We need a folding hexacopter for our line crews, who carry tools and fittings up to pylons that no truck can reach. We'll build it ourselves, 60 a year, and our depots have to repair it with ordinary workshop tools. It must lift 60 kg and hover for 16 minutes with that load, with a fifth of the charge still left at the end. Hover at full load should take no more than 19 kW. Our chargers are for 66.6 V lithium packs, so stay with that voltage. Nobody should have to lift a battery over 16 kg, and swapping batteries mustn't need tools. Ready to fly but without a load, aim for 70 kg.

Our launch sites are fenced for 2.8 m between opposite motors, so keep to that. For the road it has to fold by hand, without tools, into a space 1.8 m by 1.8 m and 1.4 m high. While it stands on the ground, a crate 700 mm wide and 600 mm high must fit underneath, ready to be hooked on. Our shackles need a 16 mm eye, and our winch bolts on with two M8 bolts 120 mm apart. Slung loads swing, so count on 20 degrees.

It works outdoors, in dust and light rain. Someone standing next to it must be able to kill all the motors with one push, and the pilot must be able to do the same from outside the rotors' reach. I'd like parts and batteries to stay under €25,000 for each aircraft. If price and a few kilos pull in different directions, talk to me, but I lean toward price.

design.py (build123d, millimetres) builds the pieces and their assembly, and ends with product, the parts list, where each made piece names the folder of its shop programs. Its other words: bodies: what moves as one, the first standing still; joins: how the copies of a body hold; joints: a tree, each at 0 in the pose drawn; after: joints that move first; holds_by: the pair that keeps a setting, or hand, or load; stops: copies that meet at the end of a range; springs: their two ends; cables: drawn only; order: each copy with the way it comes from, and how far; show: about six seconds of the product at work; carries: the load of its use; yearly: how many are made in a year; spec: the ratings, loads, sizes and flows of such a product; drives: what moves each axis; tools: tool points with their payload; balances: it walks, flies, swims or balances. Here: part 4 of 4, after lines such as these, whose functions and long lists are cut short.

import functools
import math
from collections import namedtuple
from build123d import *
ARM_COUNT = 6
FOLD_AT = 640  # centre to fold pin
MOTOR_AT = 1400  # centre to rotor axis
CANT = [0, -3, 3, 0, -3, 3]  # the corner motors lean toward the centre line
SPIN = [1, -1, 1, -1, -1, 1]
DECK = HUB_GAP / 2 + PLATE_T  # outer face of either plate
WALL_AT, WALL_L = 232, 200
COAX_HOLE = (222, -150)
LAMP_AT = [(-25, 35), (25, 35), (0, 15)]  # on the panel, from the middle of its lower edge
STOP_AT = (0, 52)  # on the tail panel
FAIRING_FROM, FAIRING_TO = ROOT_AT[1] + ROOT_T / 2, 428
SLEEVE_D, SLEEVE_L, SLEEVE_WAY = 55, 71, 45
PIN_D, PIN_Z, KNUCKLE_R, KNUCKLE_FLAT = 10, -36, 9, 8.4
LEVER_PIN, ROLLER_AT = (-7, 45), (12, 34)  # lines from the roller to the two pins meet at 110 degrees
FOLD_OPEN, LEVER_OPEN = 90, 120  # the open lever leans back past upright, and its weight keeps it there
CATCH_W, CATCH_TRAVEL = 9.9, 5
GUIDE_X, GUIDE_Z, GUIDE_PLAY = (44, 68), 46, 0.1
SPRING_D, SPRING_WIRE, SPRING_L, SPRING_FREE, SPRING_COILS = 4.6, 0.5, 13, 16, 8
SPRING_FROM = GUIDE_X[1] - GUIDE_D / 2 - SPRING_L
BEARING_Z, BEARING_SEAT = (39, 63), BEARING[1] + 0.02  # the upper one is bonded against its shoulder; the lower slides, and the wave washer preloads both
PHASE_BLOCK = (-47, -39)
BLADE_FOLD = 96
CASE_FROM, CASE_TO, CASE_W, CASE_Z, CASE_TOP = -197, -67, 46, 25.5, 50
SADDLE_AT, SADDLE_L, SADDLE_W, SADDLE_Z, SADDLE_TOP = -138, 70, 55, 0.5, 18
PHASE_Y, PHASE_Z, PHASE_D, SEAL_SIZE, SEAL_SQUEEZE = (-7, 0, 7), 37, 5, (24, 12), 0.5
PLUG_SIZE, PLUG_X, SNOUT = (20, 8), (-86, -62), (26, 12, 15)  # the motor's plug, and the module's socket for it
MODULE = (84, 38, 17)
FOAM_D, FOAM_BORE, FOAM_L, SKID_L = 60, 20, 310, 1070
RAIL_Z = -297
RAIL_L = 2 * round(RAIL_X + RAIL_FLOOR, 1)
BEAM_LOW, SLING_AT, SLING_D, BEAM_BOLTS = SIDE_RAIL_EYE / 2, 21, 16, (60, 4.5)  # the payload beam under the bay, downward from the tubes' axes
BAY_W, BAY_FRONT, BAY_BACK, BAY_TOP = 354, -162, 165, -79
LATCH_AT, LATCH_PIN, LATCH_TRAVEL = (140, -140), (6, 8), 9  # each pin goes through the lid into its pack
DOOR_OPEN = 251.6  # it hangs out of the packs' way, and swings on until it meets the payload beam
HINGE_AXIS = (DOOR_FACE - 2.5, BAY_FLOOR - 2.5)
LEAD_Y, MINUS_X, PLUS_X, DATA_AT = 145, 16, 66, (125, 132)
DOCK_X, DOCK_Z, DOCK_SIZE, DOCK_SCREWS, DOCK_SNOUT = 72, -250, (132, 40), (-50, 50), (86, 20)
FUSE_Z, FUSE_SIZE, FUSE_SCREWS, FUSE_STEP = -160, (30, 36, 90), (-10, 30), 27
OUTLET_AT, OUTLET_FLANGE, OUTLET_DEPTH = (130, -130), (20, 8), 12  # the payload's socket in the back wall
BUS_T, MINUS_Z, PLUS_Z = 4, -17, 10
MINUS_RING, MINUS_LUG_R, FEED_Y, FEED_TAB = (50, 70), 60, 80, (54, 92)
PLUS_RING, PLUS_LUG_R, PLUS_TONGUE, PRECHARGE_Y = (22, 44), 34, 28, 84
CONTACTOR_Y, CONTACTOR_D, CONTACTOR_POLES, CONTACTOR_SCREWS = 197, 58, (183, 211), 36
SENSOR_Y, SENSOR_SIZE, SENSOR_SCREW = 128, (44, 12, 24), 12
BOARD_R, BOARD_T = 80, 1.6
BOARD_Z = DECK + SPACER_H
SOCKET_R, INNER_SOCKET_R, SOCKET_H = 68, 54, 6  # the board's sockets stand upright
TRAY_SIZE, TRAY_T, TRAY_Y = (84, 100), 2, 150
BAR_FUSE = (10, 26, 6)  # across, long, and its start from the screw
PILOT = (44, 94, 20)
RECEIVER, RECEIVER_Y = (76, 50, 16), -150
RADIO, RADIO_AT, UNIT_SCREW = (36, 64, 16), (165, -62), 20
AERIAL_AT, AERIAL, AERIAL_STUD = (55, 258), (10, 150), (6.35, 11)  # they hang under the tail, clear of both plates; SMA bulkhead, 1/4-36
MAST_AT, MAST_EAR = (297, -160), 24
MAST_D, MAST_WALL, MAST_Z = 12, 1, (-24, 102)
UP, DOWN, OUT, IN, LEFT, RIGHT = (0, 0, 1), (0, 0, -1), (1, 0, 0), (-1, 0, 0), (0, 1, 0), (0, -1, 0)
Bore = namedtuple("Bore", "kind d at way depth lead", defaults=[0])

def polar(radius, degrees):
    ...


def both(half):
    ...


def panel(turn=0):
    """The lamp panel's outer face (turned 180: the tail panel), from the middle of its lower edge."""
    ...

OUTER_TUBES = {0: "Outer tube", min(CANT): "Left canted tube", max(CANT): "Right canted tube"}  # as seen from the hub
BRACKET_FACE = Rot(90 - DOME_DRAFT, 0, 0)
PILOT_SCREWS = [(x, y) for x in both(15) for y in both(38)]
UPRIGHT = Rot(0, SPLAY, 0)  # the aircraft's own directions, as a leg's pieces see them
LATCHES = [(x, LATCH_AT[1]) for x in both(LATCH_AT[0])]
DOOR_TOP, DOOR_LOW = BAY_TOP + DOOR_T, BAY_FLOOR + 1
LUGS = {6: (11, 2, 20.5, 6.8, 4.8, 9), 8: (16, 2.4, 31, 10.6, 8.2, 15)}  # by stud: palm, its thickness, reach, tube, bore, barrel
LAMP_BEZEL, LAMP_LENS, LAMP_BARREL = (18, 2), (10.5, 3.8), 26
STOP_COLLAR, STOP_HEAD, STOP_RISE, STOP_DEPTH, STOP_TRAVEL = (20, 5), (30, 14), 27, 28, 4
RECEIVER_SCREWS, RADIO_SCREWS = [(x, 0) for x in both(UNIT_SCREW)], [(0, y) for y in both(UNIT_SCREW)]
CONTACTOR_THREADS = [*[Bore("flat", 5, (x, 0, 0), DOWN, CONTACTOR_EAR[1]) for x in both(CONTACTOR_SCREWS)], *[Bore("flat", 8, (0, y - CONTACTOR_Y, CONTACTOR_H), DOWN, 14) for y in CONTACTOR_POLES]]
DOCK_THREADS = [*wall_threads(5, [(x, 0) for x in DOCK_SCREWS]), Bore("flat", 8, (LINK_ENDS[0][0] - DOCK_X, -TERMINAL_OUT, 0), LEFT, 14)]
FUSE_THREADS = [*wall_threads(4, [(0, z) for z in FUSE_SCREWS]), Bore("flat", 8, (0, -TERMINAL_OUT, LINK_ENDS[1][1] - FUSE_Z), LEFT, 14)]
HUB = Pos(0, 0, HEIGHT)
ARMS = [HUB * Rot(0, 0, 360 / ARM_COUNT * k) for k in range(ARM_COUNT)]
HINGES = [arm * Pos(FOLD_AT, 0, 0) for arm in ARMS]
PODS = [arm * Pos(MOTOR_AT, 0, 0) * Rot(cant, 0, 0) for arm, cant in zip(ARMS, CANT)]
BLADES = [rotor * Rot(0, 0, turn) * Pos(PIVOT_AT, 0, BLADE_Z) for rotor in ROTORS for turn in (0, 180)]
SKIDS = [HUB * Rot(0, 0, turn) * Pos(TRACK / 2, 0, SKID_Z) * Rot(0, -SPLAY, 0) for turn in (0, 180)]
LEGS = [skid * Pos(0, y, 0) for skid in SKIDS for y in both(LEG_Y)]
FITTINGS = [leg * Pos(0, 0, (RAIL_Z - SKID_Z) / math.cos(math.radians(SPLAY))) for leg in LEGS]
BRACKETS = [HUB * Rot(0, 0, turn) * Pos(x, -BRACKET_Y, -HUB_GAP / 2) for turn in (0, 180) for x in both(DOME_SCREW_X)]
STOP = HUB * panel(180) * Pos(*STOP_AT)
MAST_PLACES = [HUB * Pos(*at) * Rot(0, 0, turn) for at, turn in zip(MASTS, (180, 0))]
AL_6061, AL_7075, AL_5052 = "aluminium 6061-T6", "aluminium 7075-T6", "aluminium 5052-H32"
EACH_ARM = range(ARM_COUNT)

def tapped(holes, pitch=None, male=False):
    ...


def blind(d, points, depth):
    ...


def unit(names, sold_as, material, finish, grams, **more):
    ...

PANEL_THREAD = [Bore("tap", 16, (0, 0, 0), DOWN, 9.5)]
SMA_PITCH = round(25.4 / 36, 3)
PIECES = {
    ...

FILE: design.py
    **unit("Rubber buffer", "hollow silicone damping ball 16 x 15, for 7 mm holes, 0.4 N/mm", "silicone", "black rubber", 1.5, flexible=True),
    **unit("Precharge fuse", "bolt-on fuse holder, M4 tab, with a 2 A, 125 V fuse", "PA6-GF30", "black plastic", 5),
    **unit("Minus lug, Plus lug", "bare ring terminal 10 mm2, M6", "copper, tinned", "tin", 3.6),
    **unit("Return lug, Feed lug", "bare ring terminal 35 mm2, M8", "copper, tinned", "tin", 11),
    **unit("Stator", "frameless brushless outrunner motor 114 x 25, 36 slots, 42 poles, 55 KV, 66.6 V, 6.5 kW peak", "electrical steel and copper", "copper", 1000),
    **unit("Magnet ring", "frameless brushless outrunner motor 114 x 25, 36 slots, 42 poles, 55 KV, 66.6 V, 6.5 kW peak", "steel with neodymium magnets", "nickel", 300),
    **unit("Motor controller", "potted field-oriented motor driver module (ESC), 80 V, 80 A steady, 150 A peak, short-circuit proof, isolated PWM input, 1.7 m leads", "FR4 in epoxy", "black plastic", 130),
    **unit("Phase plug", "keyed three-pole motor plug, 4 mm contacts, 70 A steady, 150 A peak", "PA6", "black plastic", 8),
    **unit("Battery pack", "lithium battery pack 18S, 66.6 V, 48 Ah, 200 A steady, 350 A for 60 s, 450 A for 5 s, with protection circuit, thermistors and a soft-start output switch", "lithium cells in PC", "#2c3038 plastic", 14500),
    **unit("Pack receptacle", "floating blind-mate battery receptacle, 80 V, 200 A steady, 350 A for 60 s, 450 A for 5 s, with CAN and a 2 A auxiliary pair", "PA6-GF30", "black plastic", 180, **tapped(DOCK_THREADS)),
    **unit("Fuse holder", "covered fuse holder with a 400 A, 80 V fuse", "PA6-GF30", "black plastic", 90, **tapped(FUSE_THREADS)),
    **unit("Payload socket", "keyed four-pole socket for a 16 mm panel hole, 12 V, 5 A", "brass, nickel-plated", "nickel", 12, **tapped(PANEL_THREAD, 1, True)),
    **unit("Contactor", "sealed magnetically latching contactor, 500 A steady, 700 A for 60 s, breaks 700 A at 80 V, with a closing and a tripping coil, 12 V, 6 W each", "PA6-GF30", "black plastic", 300, **tapped(CONTACTOR_THREADS)),
    **unit("Current sensor", "Hall current sensor for bus bars, 800 A, 5 V", "PBT-GF30", "black plastic", 35),
    **unit("Flight controller", "flight controller with three inertial units and barometer, 5 V, 3 W, CAN and six PWM outputs", AL_6061, "#c8682a paint", 95, **blind(3, PILOT_SCREWS, 6)),
    **unit("Satellite receiver", "two-antenna RTK GNSS receiver, 5 V, 1.5 W, CAN", AL_6061, "black paint", 70, **blind(3, RECEIVER_SCREWS, 6)),
    **unit("Radio", "command and telemetry radio with a remote stop output for the handset and the stop post, 12 V, 3 W, CAN", "PC", "black plastic", 45, **blind(3, RADIO_SCREWS, 6)),
    **unit("Modem", "cellular modem, 12 V, 3 W, CAN", "PC", "black plastic", 45, **blind(3, RADIO_SCREWS, 6)),
    **unit("Antenna", "GNSS patch antenna with compass, for a 12 mm mast", "ASA", "#20242c plastic", 55),
    **unit("Aerial", "whip aerial, 150 long, with SMA bulkhead", "ASA and brass", "#20242c plastic", 14, **tapped([Bore("tap", AERIAL_STUD[0], (0, 0, 0), UP, AERIAL_STUD[1])], SMA_PITCH, True)),
    **unit("Aerial nut", "SMA panel nut 1/4-36, 8 across flats", "brass", "brass", 0.4, **tapped([Bore("tap", AERIAL_STUD[0], (0, 0, 0), UP, 2)], SMA_PITCH)),
    **{f"{colour} lamp": {"bought": f"{colour.lower()} LED lamp for a 16 mm panel hole, 12 V, 0.3 W", "material": "brass and PC", "finish": f"{colour.lower()} plastic", "grams": 23, **tapped(PANEL_THREAD, 1, True)}
       for colour in ("Red", "Green", "Blue")},
    **unit("Lamp nut, Socket nut", "panel nut M16 x 1, 19 across flats", "brass, nickel-plated", "nickel", 2.4, **tapped([Bore("tap", 16, (0, 0, 0), UP, 2.5)], 1)),
    **unit("Stop switch", "emergency stop switch for a 16 mm panel hole, 30 mm mushroom, twist release, 1 NO and 1 NC, 24 V 3 A", "PA6", "black plastic", 10, **tapped(PANEL_THREAD, 1, True)),
    **unit("Stop button", "emergency stop switch for a 16 mm panel hole, 30 mm mushroom, twist release, 1 NO and 1 NC, 24 V 3 A", "PA6", "red plastic", 6),
    **unit("Stop nut", "fixing ring M16 x 1", "PA6", "grey plastic", 1.5, **tapped([Bore("tap", 16, (0, 0, 0), UP, 4)], 1)),
}


def spot(place, *at):
    return [round(v, 3) for v in (place * Pos(*at)).position]


def heading(place, way):
    return [round(v, 5) for v in (place * Pos(*way)).position - place.position]


def copies(name, count, group=0):
    """The names of count copies in a row: those of one arm or leg, or all."""
    return [f"{name}-{group * count + i + 1}" for i in range(count)]


def of_arm(k, **counts):
    return [copy for name, count in counts.items() for copy in copies(name.replace("_", " "), count, k)]


def blade_name(i):
    k = i // 2
    return f"{'Anticlockwise' if SPIN[k] > 0 else 'Clockwise'} blade-{2 * SPIN[:k].count(SPIN[k]) + i % 2 + 1}"


def tube_name(k):
    return f"{OUTER_TUBES[CANT[k]]}-{CANT[:k].count(CANT[k]) + 1}"


def arm_bodies(k):
    n = k + 1
    return {f"arm {n}": of_arm(k, Moving_sleeve=1, Fold_bush=2, Outer_clamp_screw=1, Outer_rivet=2, Controller_case=1, Heat_sink=1, Motor_controller=1, Heat_sink_screw=4, Entry_bush=1, Phase_plug=1,
                               Lead_seal=1, Controller_strap=2, Strap_screw=4, Motor_mount=1, Keel_screw=3, Set_screw=4, End_cap=1, Motor_base=1, Motor_screw=4, Bearing_outer_ring=2, Wave_washer=1,
                               Bearing_circlip=1, Stator=1, Stator_screw=3) + [tube_name(k), f"Hinge liner-{2 * n}"],
            f"lever {n}": of_arm(k, Lock_lever=1, Lever_pin=2, Lock_roller=1, Guide_pin=2, Catch_spring=1),
            f"catch {n}": of_arm(k, Lock_catch=1),
            f"rotor {n}": of_arm(k, Motor_shaft=1, Motor_bell=1, Magnet_ring=1, Bearing_inner_ring=2, Bearing_spacer=1, Shaft_washer=1, Shaft_screw=1, Propeller_hub=1, Hub_cap=1, Hub_screw=4,
                                 Blade_bush=2, Disc_spring=2, Pressure_washer=2, Friction_washer=2, Blade_screw=2),
            **{f"blade {i + 1}": [blade_name(i)] for i in (2 * k, 2 * k + 1)}}


def arm_joins(k):
    def pairs(first, count, second, how):
        return [[copy, f"{second}-{k + 1}", how] for copy in copies(first, count, k)]

    n = k + 1
    return [*pairs("Root block", 1, "Inner tube", "clamp"), *pairs("Root fairing", 1, "Inner tube", "glue"), *pairs("Fixed sleeve", 1, "Inner tube", "clamp"),
            *[[copy, tube_name(k), "clamp"] for copy in of_arm(k, Moving_sleeve=1, Motor_mount=1, Controller_strap=2)], [f"End cap-{n}", tube_name(k), "glue"],
            [f"Hinge liner-{2 * n - 1}", f"Fixed sleeve-{n}", "press"], [f"Hinge liner-{2 * n}", f"Moving sleeve-{n}", "press"], *pairs("Fold bush", 2, "Moving sleeve", "press"),
            *pairs("Lever pin", 2, "Lock lever", "press"), *pairs("Guide pin", 2, "Lock lever", "press"), *pairs("Motor controller", 1, "Heat sink", "glue"),
            *pairs("Lead seal", 1, "Controller case", "glue"), *pairs("Entry bush", 1, "Controller case", "press"), *pairs("Phase plug", 1, "Lead seal", "press"),
            [f"Side wall-{n}", "Lower plate-1", "glue"], [f"Bearing outer ring-{2 * n}", f"Motor base-{n}", "glue"],
            *pairs("Bearing circlip", 1, "Motor base", "snap"), *pairs("Bearing inner ring", 2, "Motor shaft", "press"),
            *pairs("Motor bell", 1, "Motor shaft", "press"), *pairs("Magnet ring", 1, "Motor bell", "glue")]


def arm_joints(k):
    n, hinge = k + 1, HINGES[k]
    return [{"name": f"catch {n}", "type": "slide", "on": f"lever {n}", "moves": f"catch {n}", "at": spot(hinge, GUIDE_X[1], 0, GUIDE_Z), "axis": heading(hinge, OUT), "range": [0, CATCH_TRAVEL]},
            {"name": f"lever {n}", "type": "hinge", "on": "frame", "moves": f"lever {n}", "at": spot(hinge, LEVER_PIN[0], 0, LEVER_PIN[1]), "axis": heading(hinge, RIGHT), "range": [0, LEVER_OPEN],
             "after": {f"catch {n}": CATCH_TRAVEL}, "holds_by": [f"Lock catch-{n}", f"Moving sleeve-{n}"]},
            {"name": f"fold {n}", "type": "hinge", "on": "frame", "moves": f"arm {n}", "at": spot(hinge, 0, 0, PIN_Z), "axis": heading(hinge, LEFT), "range": [0, FOLD_OPEN],
             "after": {f"catch {n}": CATCH_TRAVEL, f"lever {n}": LEVER_OPEN}, "holds_by": [f"Lock roller-{n}", f"Moving sleeve-{n}"]},
            {"name": f"rotor {n}", "type": "hinge", "on": f"arm {n}", "moves": f"rotor {n}", "at": spot(PODS[k], 0, 0, BEARING_Z[1]), "axis": heading(PODS[k], UP)},
            *[{"name": f"blade {i + 1}", "type": "hinge", "on": f"rotor {n}", "moves": f"blade {i + 1}", "at": spot(BLADES[i], 0, 0, 0), "axis": heading(BLADES[i], UP), "range": list(both(BLADE_FOLD)),
               "holds_by": [f"Pressure washer-{i + 1}", blade_name(i)]} for i in (2 * k, 2 * k + 1)]]


def put(names, place=HUB, way=None, travel=30):
    """A step of assembly: these copies come from that side of the place."""
    return {"put": [names] if isinstance(names, str) else names, **({"from": heading(place, way), "travel": travel} if way else {})}


def from_flanks(names, place, travel=25):
    """Copies that alternate between the left and the right."""
    return [put(names[side::2], place, way, travel) for side, way in enumerate((LEFT, RIGHT))]


def group(name, *steps):
    return {"group": name, "steps": list(steps)}


def leg_steps(i):
    n, leg = i + 1, LEGS[i]
    rail, rail_side = FITTINGS[i] * UPRIGHT, 2 * len(LEGS) + n
    return [put(f"Rail fitting-{n}", rail, OUT, 40), put(f"Rail bolt-{n}", rail, UP, 45), put(f"Rail nut-{n}", rail, DOWN, 10), put(f"Strut-{n}", leg, DOWN, 330),
            put(copies("Fitting screw", 2, i), leg, LEFT), put(f"Leg socket-{n}", leg, UP, 60), put(f"Skid tee-{n}", leg, DOWN, 60),
            put([f"Leg bolt-{rail_side}", f"Leg bolt-{2 * i + 1}"], leg, LEFT, 45), put([f"Leg nut-{rail_side}", f"Leg nut-{2 * i + 1}"], leg, RIGHT, 12)]


def skid_steps(j):
    skid, bolts = SKIDS[j], (4 * j + 2, 4 * j + 4)
    return [put(f"Skid-{j + 1}", skid, LEFT, 700), put([f"Leg bolt-{b}" for b in bolts], skid, OUT, 45), put([f"Leg nut-{b}" for b in bolts], skid, IN, 12),
            *from_flanks(copies("Skid sleeve", 2, j), skid, FOAM_L + 10)]


def arm_steps(k):
    n, hinge, pod = k + 1, HINGES[k], PODS[k]

    def own(name, count=1):
        return copies(name, count, k)

    return [group(f"catch {n}", put(own("Lock catch")), put(own("Catch spring"), hinge, LEFT, 12)),
            group(f"lever {n}", put(own("Lock lever")), put(own("Lock roller"), hinge, DOWN), put(f"Lever pin-{2 * n}", hinge, LEFT)),
            group(f"tongue {n}", put(own("Moving sleeve")), put(f"Hinge liner-{2 * n}", hinge, OUT, 80), *from_flanks(own("Fold bush", 2), hinge, 14)),
            group(f"hinge {n}", put(own("Fixed sleeve")), put(f"Hinge liner-{2 * n - 1}", hinge, IN, 80), put(f"@tongue {n}", hinge, OUT), put(own("Fold washer", 2), hinge, DOWN, 20),
                  put(own("Fold pin"), hinge, LEFT, 55), put(own("Fold spring"), hinge, RIGHT, 15), put(own("Fold nut"), hinge, RIGHT, 15),
                  {**put(f"@lever {n}", hinge, UP, 40), "turn": {"at": spot(hinge, LEVER_PIN[0], 0, LEVER_PIN[1]), "axis": heading(hinge, RIGHT), "angle": 50}},
                  put(f"Lever pin-{2 * n - 1}", hinge, LEFT), put(f"@catch {n}", hinge, OUT, 55), put(own("Guide pin", 2), hinge, LEFT)),
            group(f"controller {n}", put(own("Heat sink")), put(own("Motor controller"), pod, DOWN)),
            group(f"bell {n}", put(own("Motor bell")), put(own("Magnet ring"), pod, DOWN, 40), put(own("Motor shaft"), pod, DOWN, 60)),
            group(f"motor {n}", put(own("Motor base")), put([f"Bearing outer ring-{2 * n}", f"Bearing inner ring-{2 * n}"], pod, DOWN, 50), put(own("Bearing spacer"), pod, DOWN, 40),
                  put([f"Bearing outer ring-{2 * n - 1}", f"Bearing inner ring-{2 * n - 1}"], pod, DOWN), put(own("Wave washer"), pod, DOWN), put(own("Bearing circlip"), pod, DOWN),
                  put(own("Stator"), pod, UP, 50), put(own("Stator screw", 3), pod, UP, 40), put(f"@bell {n}", pod, UP, 60), put(own("Shaft washer"), pod, DOWN), put(own("Shaft screw"), pod, DOWN),
                  put(own("Motor mount"), pod, DOWN), put(own("Motor screw", 4), pod, DOWN)),
            group(f"propeller {n}", put(own("Propeller hub")), put(own("Blade bush", 2), pod, UP), put(own("Disc spring", 2), pod, UP), put(own("Pressure washer", 2), pod, UP),
                  put([blade_name(2 * k), blade_name(2 * k + 1)], pod, UP), put(own("Friction washer", 2), pod, UP), put(own("Hub cap"), pod, UP), put(own("Blade screw", 2), pod, UP, 35)),
            put(own("Root fairing"), hinge, OUT, FOLD_AT - FAIRING_FROM), put(f"@hinge {n}", hinge, OUT, 70), put(tube_name(k), hinge, OUT, 110),
            put(own("Inner clamp screw") + own("Outer clamp screw"), hinge, LEFT), *from_flanks(own("Inner rivet", 2) + own("Outer rivet", 2), hinge, 12),
            put(own("Controller case"), pod, UP), put(own("Entry bush"), pod, UP, 40), put(own("Lead seal"), pod, OUT, 10), put(own("Controller strap", 2), pod, DOWN), put(own("Strap screw", 4), pod, UP, 40),
            put(f"@controller {n}", pod, UP),  # its own leads go ahead of it, down the bush and along the arm
            put(own("Heat sink screw", 4), pod, UP), put([f"@motor {n}", f"Phase plug-{n}"], pod, OUT, 120), *from_flanks(own("Set screw", 4), pod, 8), put(own("Keel screw", 3), pod, LEFT),
            put(own("End cap"), pod, OUT), put(f"@propeller {n}", pod, UP), put(own("Hub screw", 4), pod, UP, 45)]


def drop(name, count=1, travel=30):
    return put(copies(name, count), HUB, UP, travel)


def lift(name, count=1, travel=30):
    return put(copies(name, count), HUB, DOWN, travel)


ORDER = [
    put(copies("Cross tube", 2)), put("Payload beam-1", HUB, OUT, RAIL_L / 2 + 20), put("Side rail-1", HUB, IN, 70), put("Side rail-2", HUB, OUT, 70),
    *[step for i in range(len(LEGS)) for step in leg_steps(i)], *skid_steps(0), *skid_steps(1),
    group("lid", put("Bay lid-1"), drop("Lid grommet", 6)),
    group("bay", put("Bay tub-1"), drop("Saddle nut", 8), drop("Pack runner", 6, 220), drop("Pack guide", 1, 220), lift("Floor screw", 10), put(copies("Side screw", 2), HUB, OUT), put(copies("Side screw", 2, 1), HUB, IN),
          put([*copies("Pack receptacle", 2), *copies("Fuse holder", 2)], HUB, UP, 200), put("Payload socket-1", HUB, LEFT), put(copies("Receptacle screw", 4) + copies("Wall screw", 4), HUB, LEFT),
          put([*copies("Fuse link", 2), "Socket nut-1"], HUB, RIGHT, 340), put(copies("Link screw", 4), HUB, RIGHT),
          put("@lid", HUB, UP), put(copies("Side rivet", 3), HUB, OUT), put(copies("Side rivet", 3, 1), HUB, IN), put(copies("Back rivet", 2), HUB, LEFT)),
    put("@bay", HUB, UP, 300), lift("Bay saddle", 4), lift("Saddle screw", 8),
    *[group(f"bracket {i + 1}", put(f"Dome bracket-{i + 1}"), put(f"Bracket nut-{i + 1}", place * BRACKET_FACE, DOWN, 8)) for i, place in enumerate(BRACKETS)],
    group("deck", put("Lower plate-1"), *[put(f"@bracket {i + 1}", HUB, UP) for i in range(len(BRACKETS))], lift("Bracket rivet", 8), drop("Dome gasket", 1, 40), drop("Lower grommet", 8),
          drop("Root block", 6), lift("Lower root screw", 12), drop("Standoff", 4), lift("Lower standoff screw", 4), drop("Bus post", 3), lift("Lower post screw", 3),
          lift("Contactor", 1, 50), drop("Contactor screw", 2), drop("Mast foot", 2), lift("Mast nut", 2), lift("Coax sleeve", 2), lift("Aerial", 2), drop("Aerial nut", 2)),
    put("@deck", HUB, UP), drop("Leg screw", 16), group("minus bar", put("Minus bar-1"), lift("Minus nut", 6), lift("Return nut", 2)),
    put("@minus bar", HUB, UP, 40), drop("Return lug", 2), drop("Return lug screw", 2), drop("Bus collar", 3),
    group("plus bar", put("Plus bar-1"), lift("Plus nut", 6), put("Current sensor-1", HUB, LEFT, 80), drop("Sensor screw"), drop("Precharge fuse"), drop("Precharge screw")),
    put("@plus bar", HUB, UP), drop("Upper post screw", 3), put("Feed lug-1", HUB, UP), put("Feed lug-2", HUB, UP), drop("Pole screw", 2),
    *[step for k in EACH_ARM for step in (put(f"Inner tube-{k + 1}", ARMS[k], OUT, 130), put(f"Tube screw-{k + 1}", ARMS[k], RIGHT, 25))], drop("Side wall", 6, 70),
    group("top", put("Upper plate-1"), drop("Upper grommet", 2), drop("Board spacer", 4), lift("Spacer screw", 4), drop("Rubber buffer", 4),
          put(["Satellite receiver-1", "Modem-1", "Radio-1"], HUB, UP), lift("Avionics screw", 6)),
    put("@top", HUB, UP), drop("Upper root screw", 12), drop("Pinch bolt", 12, 90), lift("Pinch nut", 12, 20), drop("Upper standoff screw", 4),
    group("pilot", put("Avionics tray-1"), drop("Flight controller"), lift("Flight controller screw", 4)), put("@pilot", HUB, UP),
    *[step for k in EACH_ARM for step in arm_steps(k)],
    # The arms' leads get their lugs once they are through, and are screwed down through the hatch before the board covers it.
    drop("Minus lug", 6, 70), drop("Minus lug screw", 6, 70), drop("Plus lug", 6, 40), drop("Plus lug screw", 6, 40), drop("Supply board"), drop("Board screw", 4),
    drop("Mast", 2), *[put(f"Mast screw-{i + 1}", place, OUT, 10) for i, place in enumerate(MAST_PLACES)], drop("Antenna", 2),
    group("dome", put("Dome-1"), put(["Red lamp-1", "Green lamp-1", "Blue lamp-1"], panel(), UP, 35), put(copies("Lamp nut", 3), panel(), DOWN, 35),
          put(["Stop switch-1", "Stop button-1"], STOP, UP, 35), put("Stop nut-1", STOP, DOWN, 35)),
    put("@dome", HUB, UP, 170), put(copies("Dome screw", 2), panel(), UP), put(copies("Dome screw", 2, 1), panel(180), UP),
    put(copies("Battery pack", 2), HUB, RIGHT, 320),
    group("door", put("Bay door-1"), put(copies("Door pad", 4), HUB, LEFT), *[put([f"Door latch-{n}", f"Latch pin-{n}"], HUB, UP) for n in (1, 2)]),
    {"put": ["@door"], "path": [[0, 0, LATCH_TRAVEL], [0, -60, 0]]}, *[put([f"Door leaf-{n}", f"Floor leaf-{n}"], HUB, DOWN, 40) for n in (1, 2)],
    lift("Floor rivet", 4), put(copies("Door rivet", 4), HUB, RIGHT),
]

# Where the board's sockets stand
SOCKETS = {name: tuple(round(v, 1) for v in polar(r, a)) for r, names in (
    (SOCKET_R, {**{f"arm {k + 1}": 360 / ARM_COUNT * k for k in EACH_ARM}, "payload": 15, "right pack": 44, "sensor": 73, "pilot": 90, "precharge": 107, "left pack": 136, "modem": 195,
                "red": 255, "blue": 270, "green": 285, "radio": 345}),
    (INNER_SOCKET_R, {"stop": 64, "throttles": 90, "coil": 117, "receiver": 260})) for name, a in names.items()}
SOCKET_Z = BOARD_Z + BOARD_T + SOCKET_H
LOOP_Z, DROP_R, SHELF_Z = SOCKET_Z + 15, 94, DECK + 8  # leads arch over the sockets and drop through the hatch, or run over the upper plate
BEND_RATIO = 3.1
SLACK_Z = SOCKET_Z + 7  # the dome's leads lie in loops here; it lifts 300 before they are taut, and a hand reaches their plugs
FEED_D, ARM_D, SIGNAL_D, THIN_D, WIRE_D = 10.5, 6.5, 4, 3, 1.6
WAVE, WAVE_STEP = 22, 62  # the harness lies in waves in both tubes, which gives the fold its slack


def route(body, place, d, corners):
    """A cable's points: straight between the corners, and bent round each."""
    corners = [Vector(c) for c in corners]
    runs = [(b - a).normalized() for a, b in zip(corners, corners[1:])]
    points = [(corners[0], runs[0])]
    for corner, before, after in zip(corners[1:], runs, runs[1:]):
        reach = BEND_RATIO * d * math.tan(math.radians(before.get_angle(after)) / 2)
        points += [(corner - before * reach, before), (corner + after * reach, after)]
    points.append((corners[-1], runs[-1]))
    return [[body, spot(place, *p), heading(place, tuple(way))] for i, (p, way) in enumerate(points) if not i or (p - points[i - 1][0]).length > 0.5]


def cable(d, colour, *corners, body="frame", place=HUB):
    return {"d": d, "finish": f"{colour} rubber", "through": route(body, place, d, corners)}


def twin(*corners):
    """Two wires side by side from the pins of a socket, which part toward the terminals at their far end."""
    return [cable(WIRE_D, colour, *[(x + s * (1 if i < len(corners) - 2 else 3.5), y, z + s * 0.9) for i, (x, y, z) in enumerate(corners)]) for s, colour in ((-1, "red"), (1, "black"))]


def from_socket(name, z=LOOP_Z):
    return (*SOCKETS[name], SOCKET_Z), (*SOCKETS[name], z)


def arm_lead(k, d, colour, start, z, rise_at):
    """From the hub through both tubes and the hinge, and up into the motor controller."""
    def waves(x, count):
        return [(x, 0, z), *[(x + WAVE_STEP * (i + 0.5), WAVE * (-1) ** i * 0.8, z) for i in range(count)], (x + WAVE_STEP * count, 0, z)]

    arm = f"arm {k + 1}"
    inner = route("frame", ARMS[k], d, [*start, (190, 0, z), *waves(310, 4), (FOLD_AT - SLEEVE_L + 10, 0, z)])
    outer = route(arm, ARMS[k], d, [(FOLD_AT + SLEEVE_L - 10, 0, z), *waves(FOLD_AT + SLEEVE_L + 10, 7), (MOTOR_AT - 220, 0, z)])
    rise = route(arm, PODS[k], d, [(-185, 0, z), (SADDLE_AT + rise_at, 0, z), (SADDLE_AT + rise_at, 0, CASE_TOP - MODULE[2])])
    return {"d": d, "finish": f"{colour} rubber", "through": inner + outer + rise}


def arm_cables(k):
    plus, minus = (z + BUS_T + LUGS[6][3] / 2 for z in (PLUS_Z, MINUS_Z))
    return [arm_lead(k, ARM_D, "red", [(PLUS_LUG_R + LUGS[6][2], 0, plus), (125, 0, plus)], 2, -1.5),
            arm_lead(k, ARM_D, "black", [(MINUS_LUG_R + LUGS[6][2], 0, minus), (125, 0, minus)], -6, 5.7),
            arm_lead(k, SIGNAL_D, "grey", [(SOCKET_R, 0, SOCKET_Z), (SOCKET_R, 0, LOOP_Z), (DROP_R, 0, LOOP_Z), (DROP_R, 0, 25), (135, 0, 25)], 9, -7.3),
            *[cable(PHASE_D, "black", (PLUG_X[1], y, PHASE_Z), (PHASE_BLOCK[0], y, PHASE_Z), body=f"arm {k + 1}", place=PODS[k]) for y in PHASE_Y]]


def side_cables(s):
    """What the left (-1) and the right (1) both have."""
    dock, low, high = DOCK_Z + DOCK_SIZE[1] / 2, MINUS_Z + BUS_T + LUGS[8][3] / 2, PLUS_Z + LUGS[8][3] / 2 + LUGS[8][1] * (s < 0)
    mast, hole, data = (s * MAST_AT[0], MAST_AT[1]), (s * COAX_HOLE[0], COAX_HOLE[1]), (s * DATA_AT[0], DATA_AT[1])
    unit_face = s * (RADIO_AT[0] - RADIO[0] / 2)
    return [cable(FEED_D, "black", (s * MINUS_X, LEAD_Y + 1, dock), (s * MINUS_X, LEAD_Y + 1, low), (s * MINUS_X, FEED_Y + LUGS[8][2], low)),
            cable(FEED_D, "red", (s * PLUS_X, LEAD_Y, FUSE_Z + FUSE_SIZE[2] / 2), (s * PLUS_X, LEAD_Y, high), (s * PLUS_X, CONTACTOR_POLES[1], high), (s * LUGS[8][2], CONTACTOR_POLES[1], high)),
            cable(SIGNAL_D, "grey", *from_socket("right pack" if s > 0 else "left pack"), (*data, LOOP_Z), (*data, DOCK_Z + DOCK_SNOUT[1] / 2)),
            cable(THIN_D, "black", (*mast, MAST_Z[1]), (*mast, -58), (*hole, -58), (*hole, SHELF_Z), (s * RECEIVER[0] / 2, RECEIVER_Y, SHELF_Z)),
            cable(THIN_D, "black", *[(s * x, y, SHELF_Z) for x, y in ((RADIO_AT[0], RADIO_AT[1] + RADIO[1] / 2), (RADIO_AT[0], 85), (AERIAL_AT[0], 160), AERIAL_AT)], (s * AERIAL_AT[0], AERIAL_AT[1], AERIAL_STUD[1] - DECK)),
            cable(SIGNAL_D, "grey", *from_socket("radio" if s > 0 else "modem"), (s * 100, -45, LOOP_Z), (s * 128, -45, SHELF_Z), (unit_face, -45, SHELF_Z))]


def lamp_wires(colour, at, side, near_y, far_y):
    """Over the upper plate in a loop to one side, and down past its edge."""
    back, clear = (spot(panel() * Pos(*at), 0, 0, -LAMP_BARREL - more) for more in (0, 8))
    loop = [(SOCKETS[colour][0], near_y), (side, near_y), (side, far_y), (at[0], far_y), (at[0], far_y - 14)]
    return twin(*from_socket(colour, SLACK_Z), *[(*p, SLACK_Z) for p in loop], (at[0], -WALL_AT - 22, SHELF_Z), (at[0], -WALL_AT - 22, clear[2]), clear, back)


LAMP_LOOPS = {"red": (-115, -100, -205), "green": (115, -100, -205), "blue": (100, -112, -192)}
STOP_BACK = spot(panel(180) * Pos(*STOP_AT), 0, 0, -STOP_DEPTH)
BAR_FUSE_Y = PRECHARGE_Y + BAR_FUSE[2] + 4
# Rails, all:
#   66.6 V, 285 A in hover and 700 A peak: two packs, their receptacles, a copper link and a 400 A fuse each, 35 mm2 leads, the contactor, the current sensor, the bus bars.
#     A pack's own switch stays open until the flight controller asks for it over CAN and both packs lie within 1 V. One pack alone lands the aircraft.
#     Each motor controller: its own 10 mm2 pair to the bars, 48 A in hover and 117 A peak, and its own lead to the board, for PWM throttle and speed. Each stator: three 6 mm2 leads to its plug, 60 A in hover.
#   66.6 V, 2 A: the auxiliary pair of either receptacle feeds the supply board through a diode; the same lead carries the pack's CAN. Supply A, supply B and the precharge have a fuse each.
#     While the stop button is out and once the post at the fence has answered, the flight controller charges the plus bar through 47 ohms, for 3 s at most, reads its voltage, and pulses the contactor's closing coil. The wire has a fuse at the bar.
#   12 V, 1 A, A and B. A: radio and modem, 0.25 A each, and three lamps through a MOSFET each. B: the payload's socket, behind a 0.5 A fuse. Either feeds the contactor's coils, 0.5 A.
#     The contactor latches: no lost fuse, converter, plug or flight controller opens it. Its tripping coil cuts all six drives, and is fired by the stop button's NO contact,
#     or from outside the rotors' reach by the guarded switch on the pilot's handset or the button on the post at the fence, through the radio's own output. The NC contact bars closing and precharge, and the flight controller reads it.
#   5 V, 1 A, A and B: both feed the flight controller; A also feeds the current sensor, and the receiver with the compasses in its two antennas.
#   CAN, 500 kbit/s, with two terminators on the board: flight controller, packs, receiver, radio, modem and payload. Radio and modem have a coax each to their aerials.
# Each socket on the board latches, and no plug fits one of another voltage. A lead ends on the face of its unit; the plug there, the ties, and the braided sleeve round each arm's leads are left undrawn
CABLES = [*[c for k in EACH_ARM for c in arm_cables(k)], *side_cables(-1), *side_cables(1), *[c for (colour, loop), at in zip(LAMP_LOOPS.items(), LAMP_AT) for c in lamp_wires(colour, at, *loop)],
          cable(SIGNAL_D, "grey", *from_socket("payload", LOOP_Z + 5), *[(OUTLET_AT[0], DATA_AT[1], z) for z in (LOOP_Z + 5, OUTLET_AT[1])], (OUTLET_AT[0], BAY_BACK - OUTLET_DEPTH, OUTLET_AT[1])),
          cable(WIRE_D, "red", *from_socket("precharge", SLACK_Z), (0, BAR_FUSE_Y, SLACK_Z), (0, BAR_FUSE_Y, PLUS_Z + BUS_T + BAR_FUSE[0])),
          cable(SIGNAL_D, "grey", *from_socket("pilot"), (0, TRAY_Y - PILOT[1] / 2, LOOP_Z)),
          cable(SIGNAL_D, "grey", *from_socket("throttles"), (14, 80, LOOP_Z), (14, TRAY_Y - PILOT[1] / 2, LOOP_Z)),
          cable(SIGNAL_D, "grey", *from_socket("receiver"), *[(SOCKETS["receiver"][0], y, z) for y, z in ((-92, LOOP_Z), (-110, SHELF_Z), (RECEIVER_Y + RECEIVER[1] / 2, SHELF_Z))]),
          cable(THIN_D, "grey", *from_socket("sensor"), (30, 88, LOOP_Z), (30, 88, 20), (34, SENSOR_Y, 20), (SENSOR_SIZE[0] / 2, SENSOR_Y, 20)),
          cable(SIGNAL_D, "grey", *from_socket("coil"), (-32, 88, LOOP_Z), (-32, 88, 20), (-32, 130, 20), (-32, 150, -4), (0, 150, -4), (0, CONTACTOR_Y - CONTACTOR_D / 2, -4)),
          cable(THIN_D, "grey", *from_socket("stop", LOOP_Z + 6), (62, 100, LOOP_Z + 6), *[(*p, SLACK_Z) for p in ((62, 150), (62, 172), (135, 172), (135, 195), (0, 222), (0, 250))], (0, 250, STOP_BACK[2]), STOP_BACK)]


def all_arms(joint, value):
    return {f"{joint} {k + 1}": value for k in EACH_ARM}


def all_blades(angle):
    return {f"blade {i + 1}": angle * (-1) ** i for i in range(2 * ARM_COUNT)}


product = {
    "name": "Heavy-lift folding hexacopter",
    "yearly": 60,
    "balances": True,
    "pieces": PIECES,
    "bodies": {"frame": ["Lower plate-1"], **{name: body for k in EACH_ARM for name, body in arm_bodies(k).items()},
               "door": ["Bay door-1", *copies("Door pad", 4), *copies("Door latch", 2), *copies("Door leaf", 2), *copies("Door rivet", 4)], **{f"latch {n}": [f"Latch pin-{n}"] for n in (1, 2)},
               "stop button": ["Stop button-1"]},
    "joins": [*[join for k in EACH_ARM for join in arm_joins(k)], ["Dome gasket-1", "Lower plate-1", "glue"],
              # These nuts and latches clinch themselves: the sheet flows into a groove in the shank
              *[[f"Bracket nut-{n}", f"Dome bracket-{n}", "press"] for n in range(1, 5)], *[[nut, "Bay tub-1", "press"] for nut in copies("Saddle nut", 8)], *[[latch, "Bay door-1", "press"] for latch in copies("Door latch", 2)],
              *[[nut, "Minus bar-1", "press"] for nut in copies("Minus nut", 6) + copies("Return nut", 2)], *[[nut, "Plus bar-1", "press"] for nut in copies("Plus nut", 6)],
              *[[f"Coax sleeve-{n}", f"Mast foot-{n}", "press"] for n in (1, 2)],
              *[[f"{a}-{n}", f"{b}-{n}", "glue"] for n in (1, 2) for a, b in (("Mast", "Mast foot"), ("Antenna", "Mast"))],
              *[[f"Rail fitting-{n}", f"Strut-{n}", "clamp"] for n in range(1, 5)], *[[f"{end}-{n}", f"Strut-{n}", "glue"] for n in range(1, 5) for end in ("Leg socket", "Skid tee")],
              *[[f"Skid sleeve-{i + 1}", f"Skid-{i // 2 + 1}", "glue"] for i in range(4)], *[[rail, rung, "glue"] for rail in [*copies("Side rail", 2), "Payload beam-1"] for rung in copies("Cross tube", 2)],
              *[[f"Skid tee-{i + 1}", f"Skid-{i // 2 + 1}", "glue"] for i in range(4)], *[[f"Rail fitting-{i + 1}", f"Cross tube-{rung}", "glue"] for i, rung in enumerate((1, 2, 2, 1))],
              *[[pad, "Bay door-1", "glue"] for pad in copies("Door pad", 4)], *[[f"Battery pack-{i // 2 + 1}", f"Pack runner-{i + 1}", "rests"] for i in range(4)]],
    "joints": [*[joint for k in EACH_ARM for joint in arm_joints(k)],
               *[{"name": f"latch {i + 1}", "type": "slide", "on": "door", "moves": f"latch {i + 1}", "at": spot(HUB, *at, DOOR_TOP), "axis": list(UP), "range": [0, LATCH_TRAVEL]} for i, at in enumerate(LATCHES)],
               {"name": "door", "type": "hinge", "on": "frame", "moves": "door", "at": spot(HUB, 0, *HINGE_AXIS), "axis": list(OUT), "range": [0, DOOR_OPEN],
                "after": {f"latch {n}": LATCH_TRAVEL for n in (1, 2)}, "holds_by": ["Latch pin-1", "Bay lid-1"]},
               {"name": "stop", "type": "slide", "on": "frame", "moves": "stop button", "at": spot(STOP, 0, 0, STOP_RISE), "axis": heading(STOP, DOWN), "range": [0, STOP_TRAVEL]}],
    "stops": [*[{"joint": f"fold {k + 1}", "at": at, "between": of_arm(k, Moving_sleeve=1, Fixed_sleeve=1)} for k in EACH_ARM for at in (0, FOLD_OPEN)],
              *[{"joint": f"catch {k + 1}", "at": at, "between": [f"Lock catch-{k + 1}", f"Guide pin-{2 * k + 1}"]} for k in EACH_ARM for at in (0, CATCH_TRAVEL)],
              *[{"joint": f"lever {k + 1}", "at": LEVER_OPEN, "between": of_arm(k, Lock_lever=1, Fixed_sleeve=1)} for k in EACH_ARM],
              {"joint": "door", "at": DOOR_OPEN, "between": ["Bay door-1", "Payload beam-1"]}],
    "springs": [{"copy": f"Catch spring-{k + 1}", "from": [f"catch {k + 1}", spot(hinge, SPRING_FROM, 0, GUIDE_Z)], "to": [f"lever {k + 1}", spot(hinge, SPRING_FROM + SPRING_L, 0, GUIDE_Z)]}
                for k, hinge in enumerate(HINGES)],
    "drives": [{"joint": f"rotor {k + 1}", "by": of_arm(k, Stator=1, Magnet_ring=1), "rated": 13, "peak": 23, "speed": 16200} for k in EACH_ARM],
    "tools": [{"on": "Payload beam-1", "at": spot(HUB, 0, 0, RAIL_Z - SLING_AT - SLING_D / 2), "payload_kg": 60}],
    "carries": [{"on": ["Payload beam-1"], "newtons": 1100}],  # the payload at full thrust, 1.8 g
    "cables": CABLES,
    "order": ORDER,
    "show": [{"light": True, "seconds": 0.3}, {"move": {f"rotor {k + 1}": 1440 * SPIN[k] for k in EACH_ARM}, "seconds": 2.7},
             {"move": all_blades(90), "seconds": 0.9}, {"move": all_arms("catch", CATCH_TRAVEL), "seconds": 0.3}, {"move": all_arms("lever", LEVER_OPEN), "seconds": 0.5},
             {"move": all_arms("fold", FOLD_OPEN), "seconds": 1.5}],
    "spec": {"grams": 70000, "volts": 66.6, "watts": 19000, "run_hours": 0.27},
}
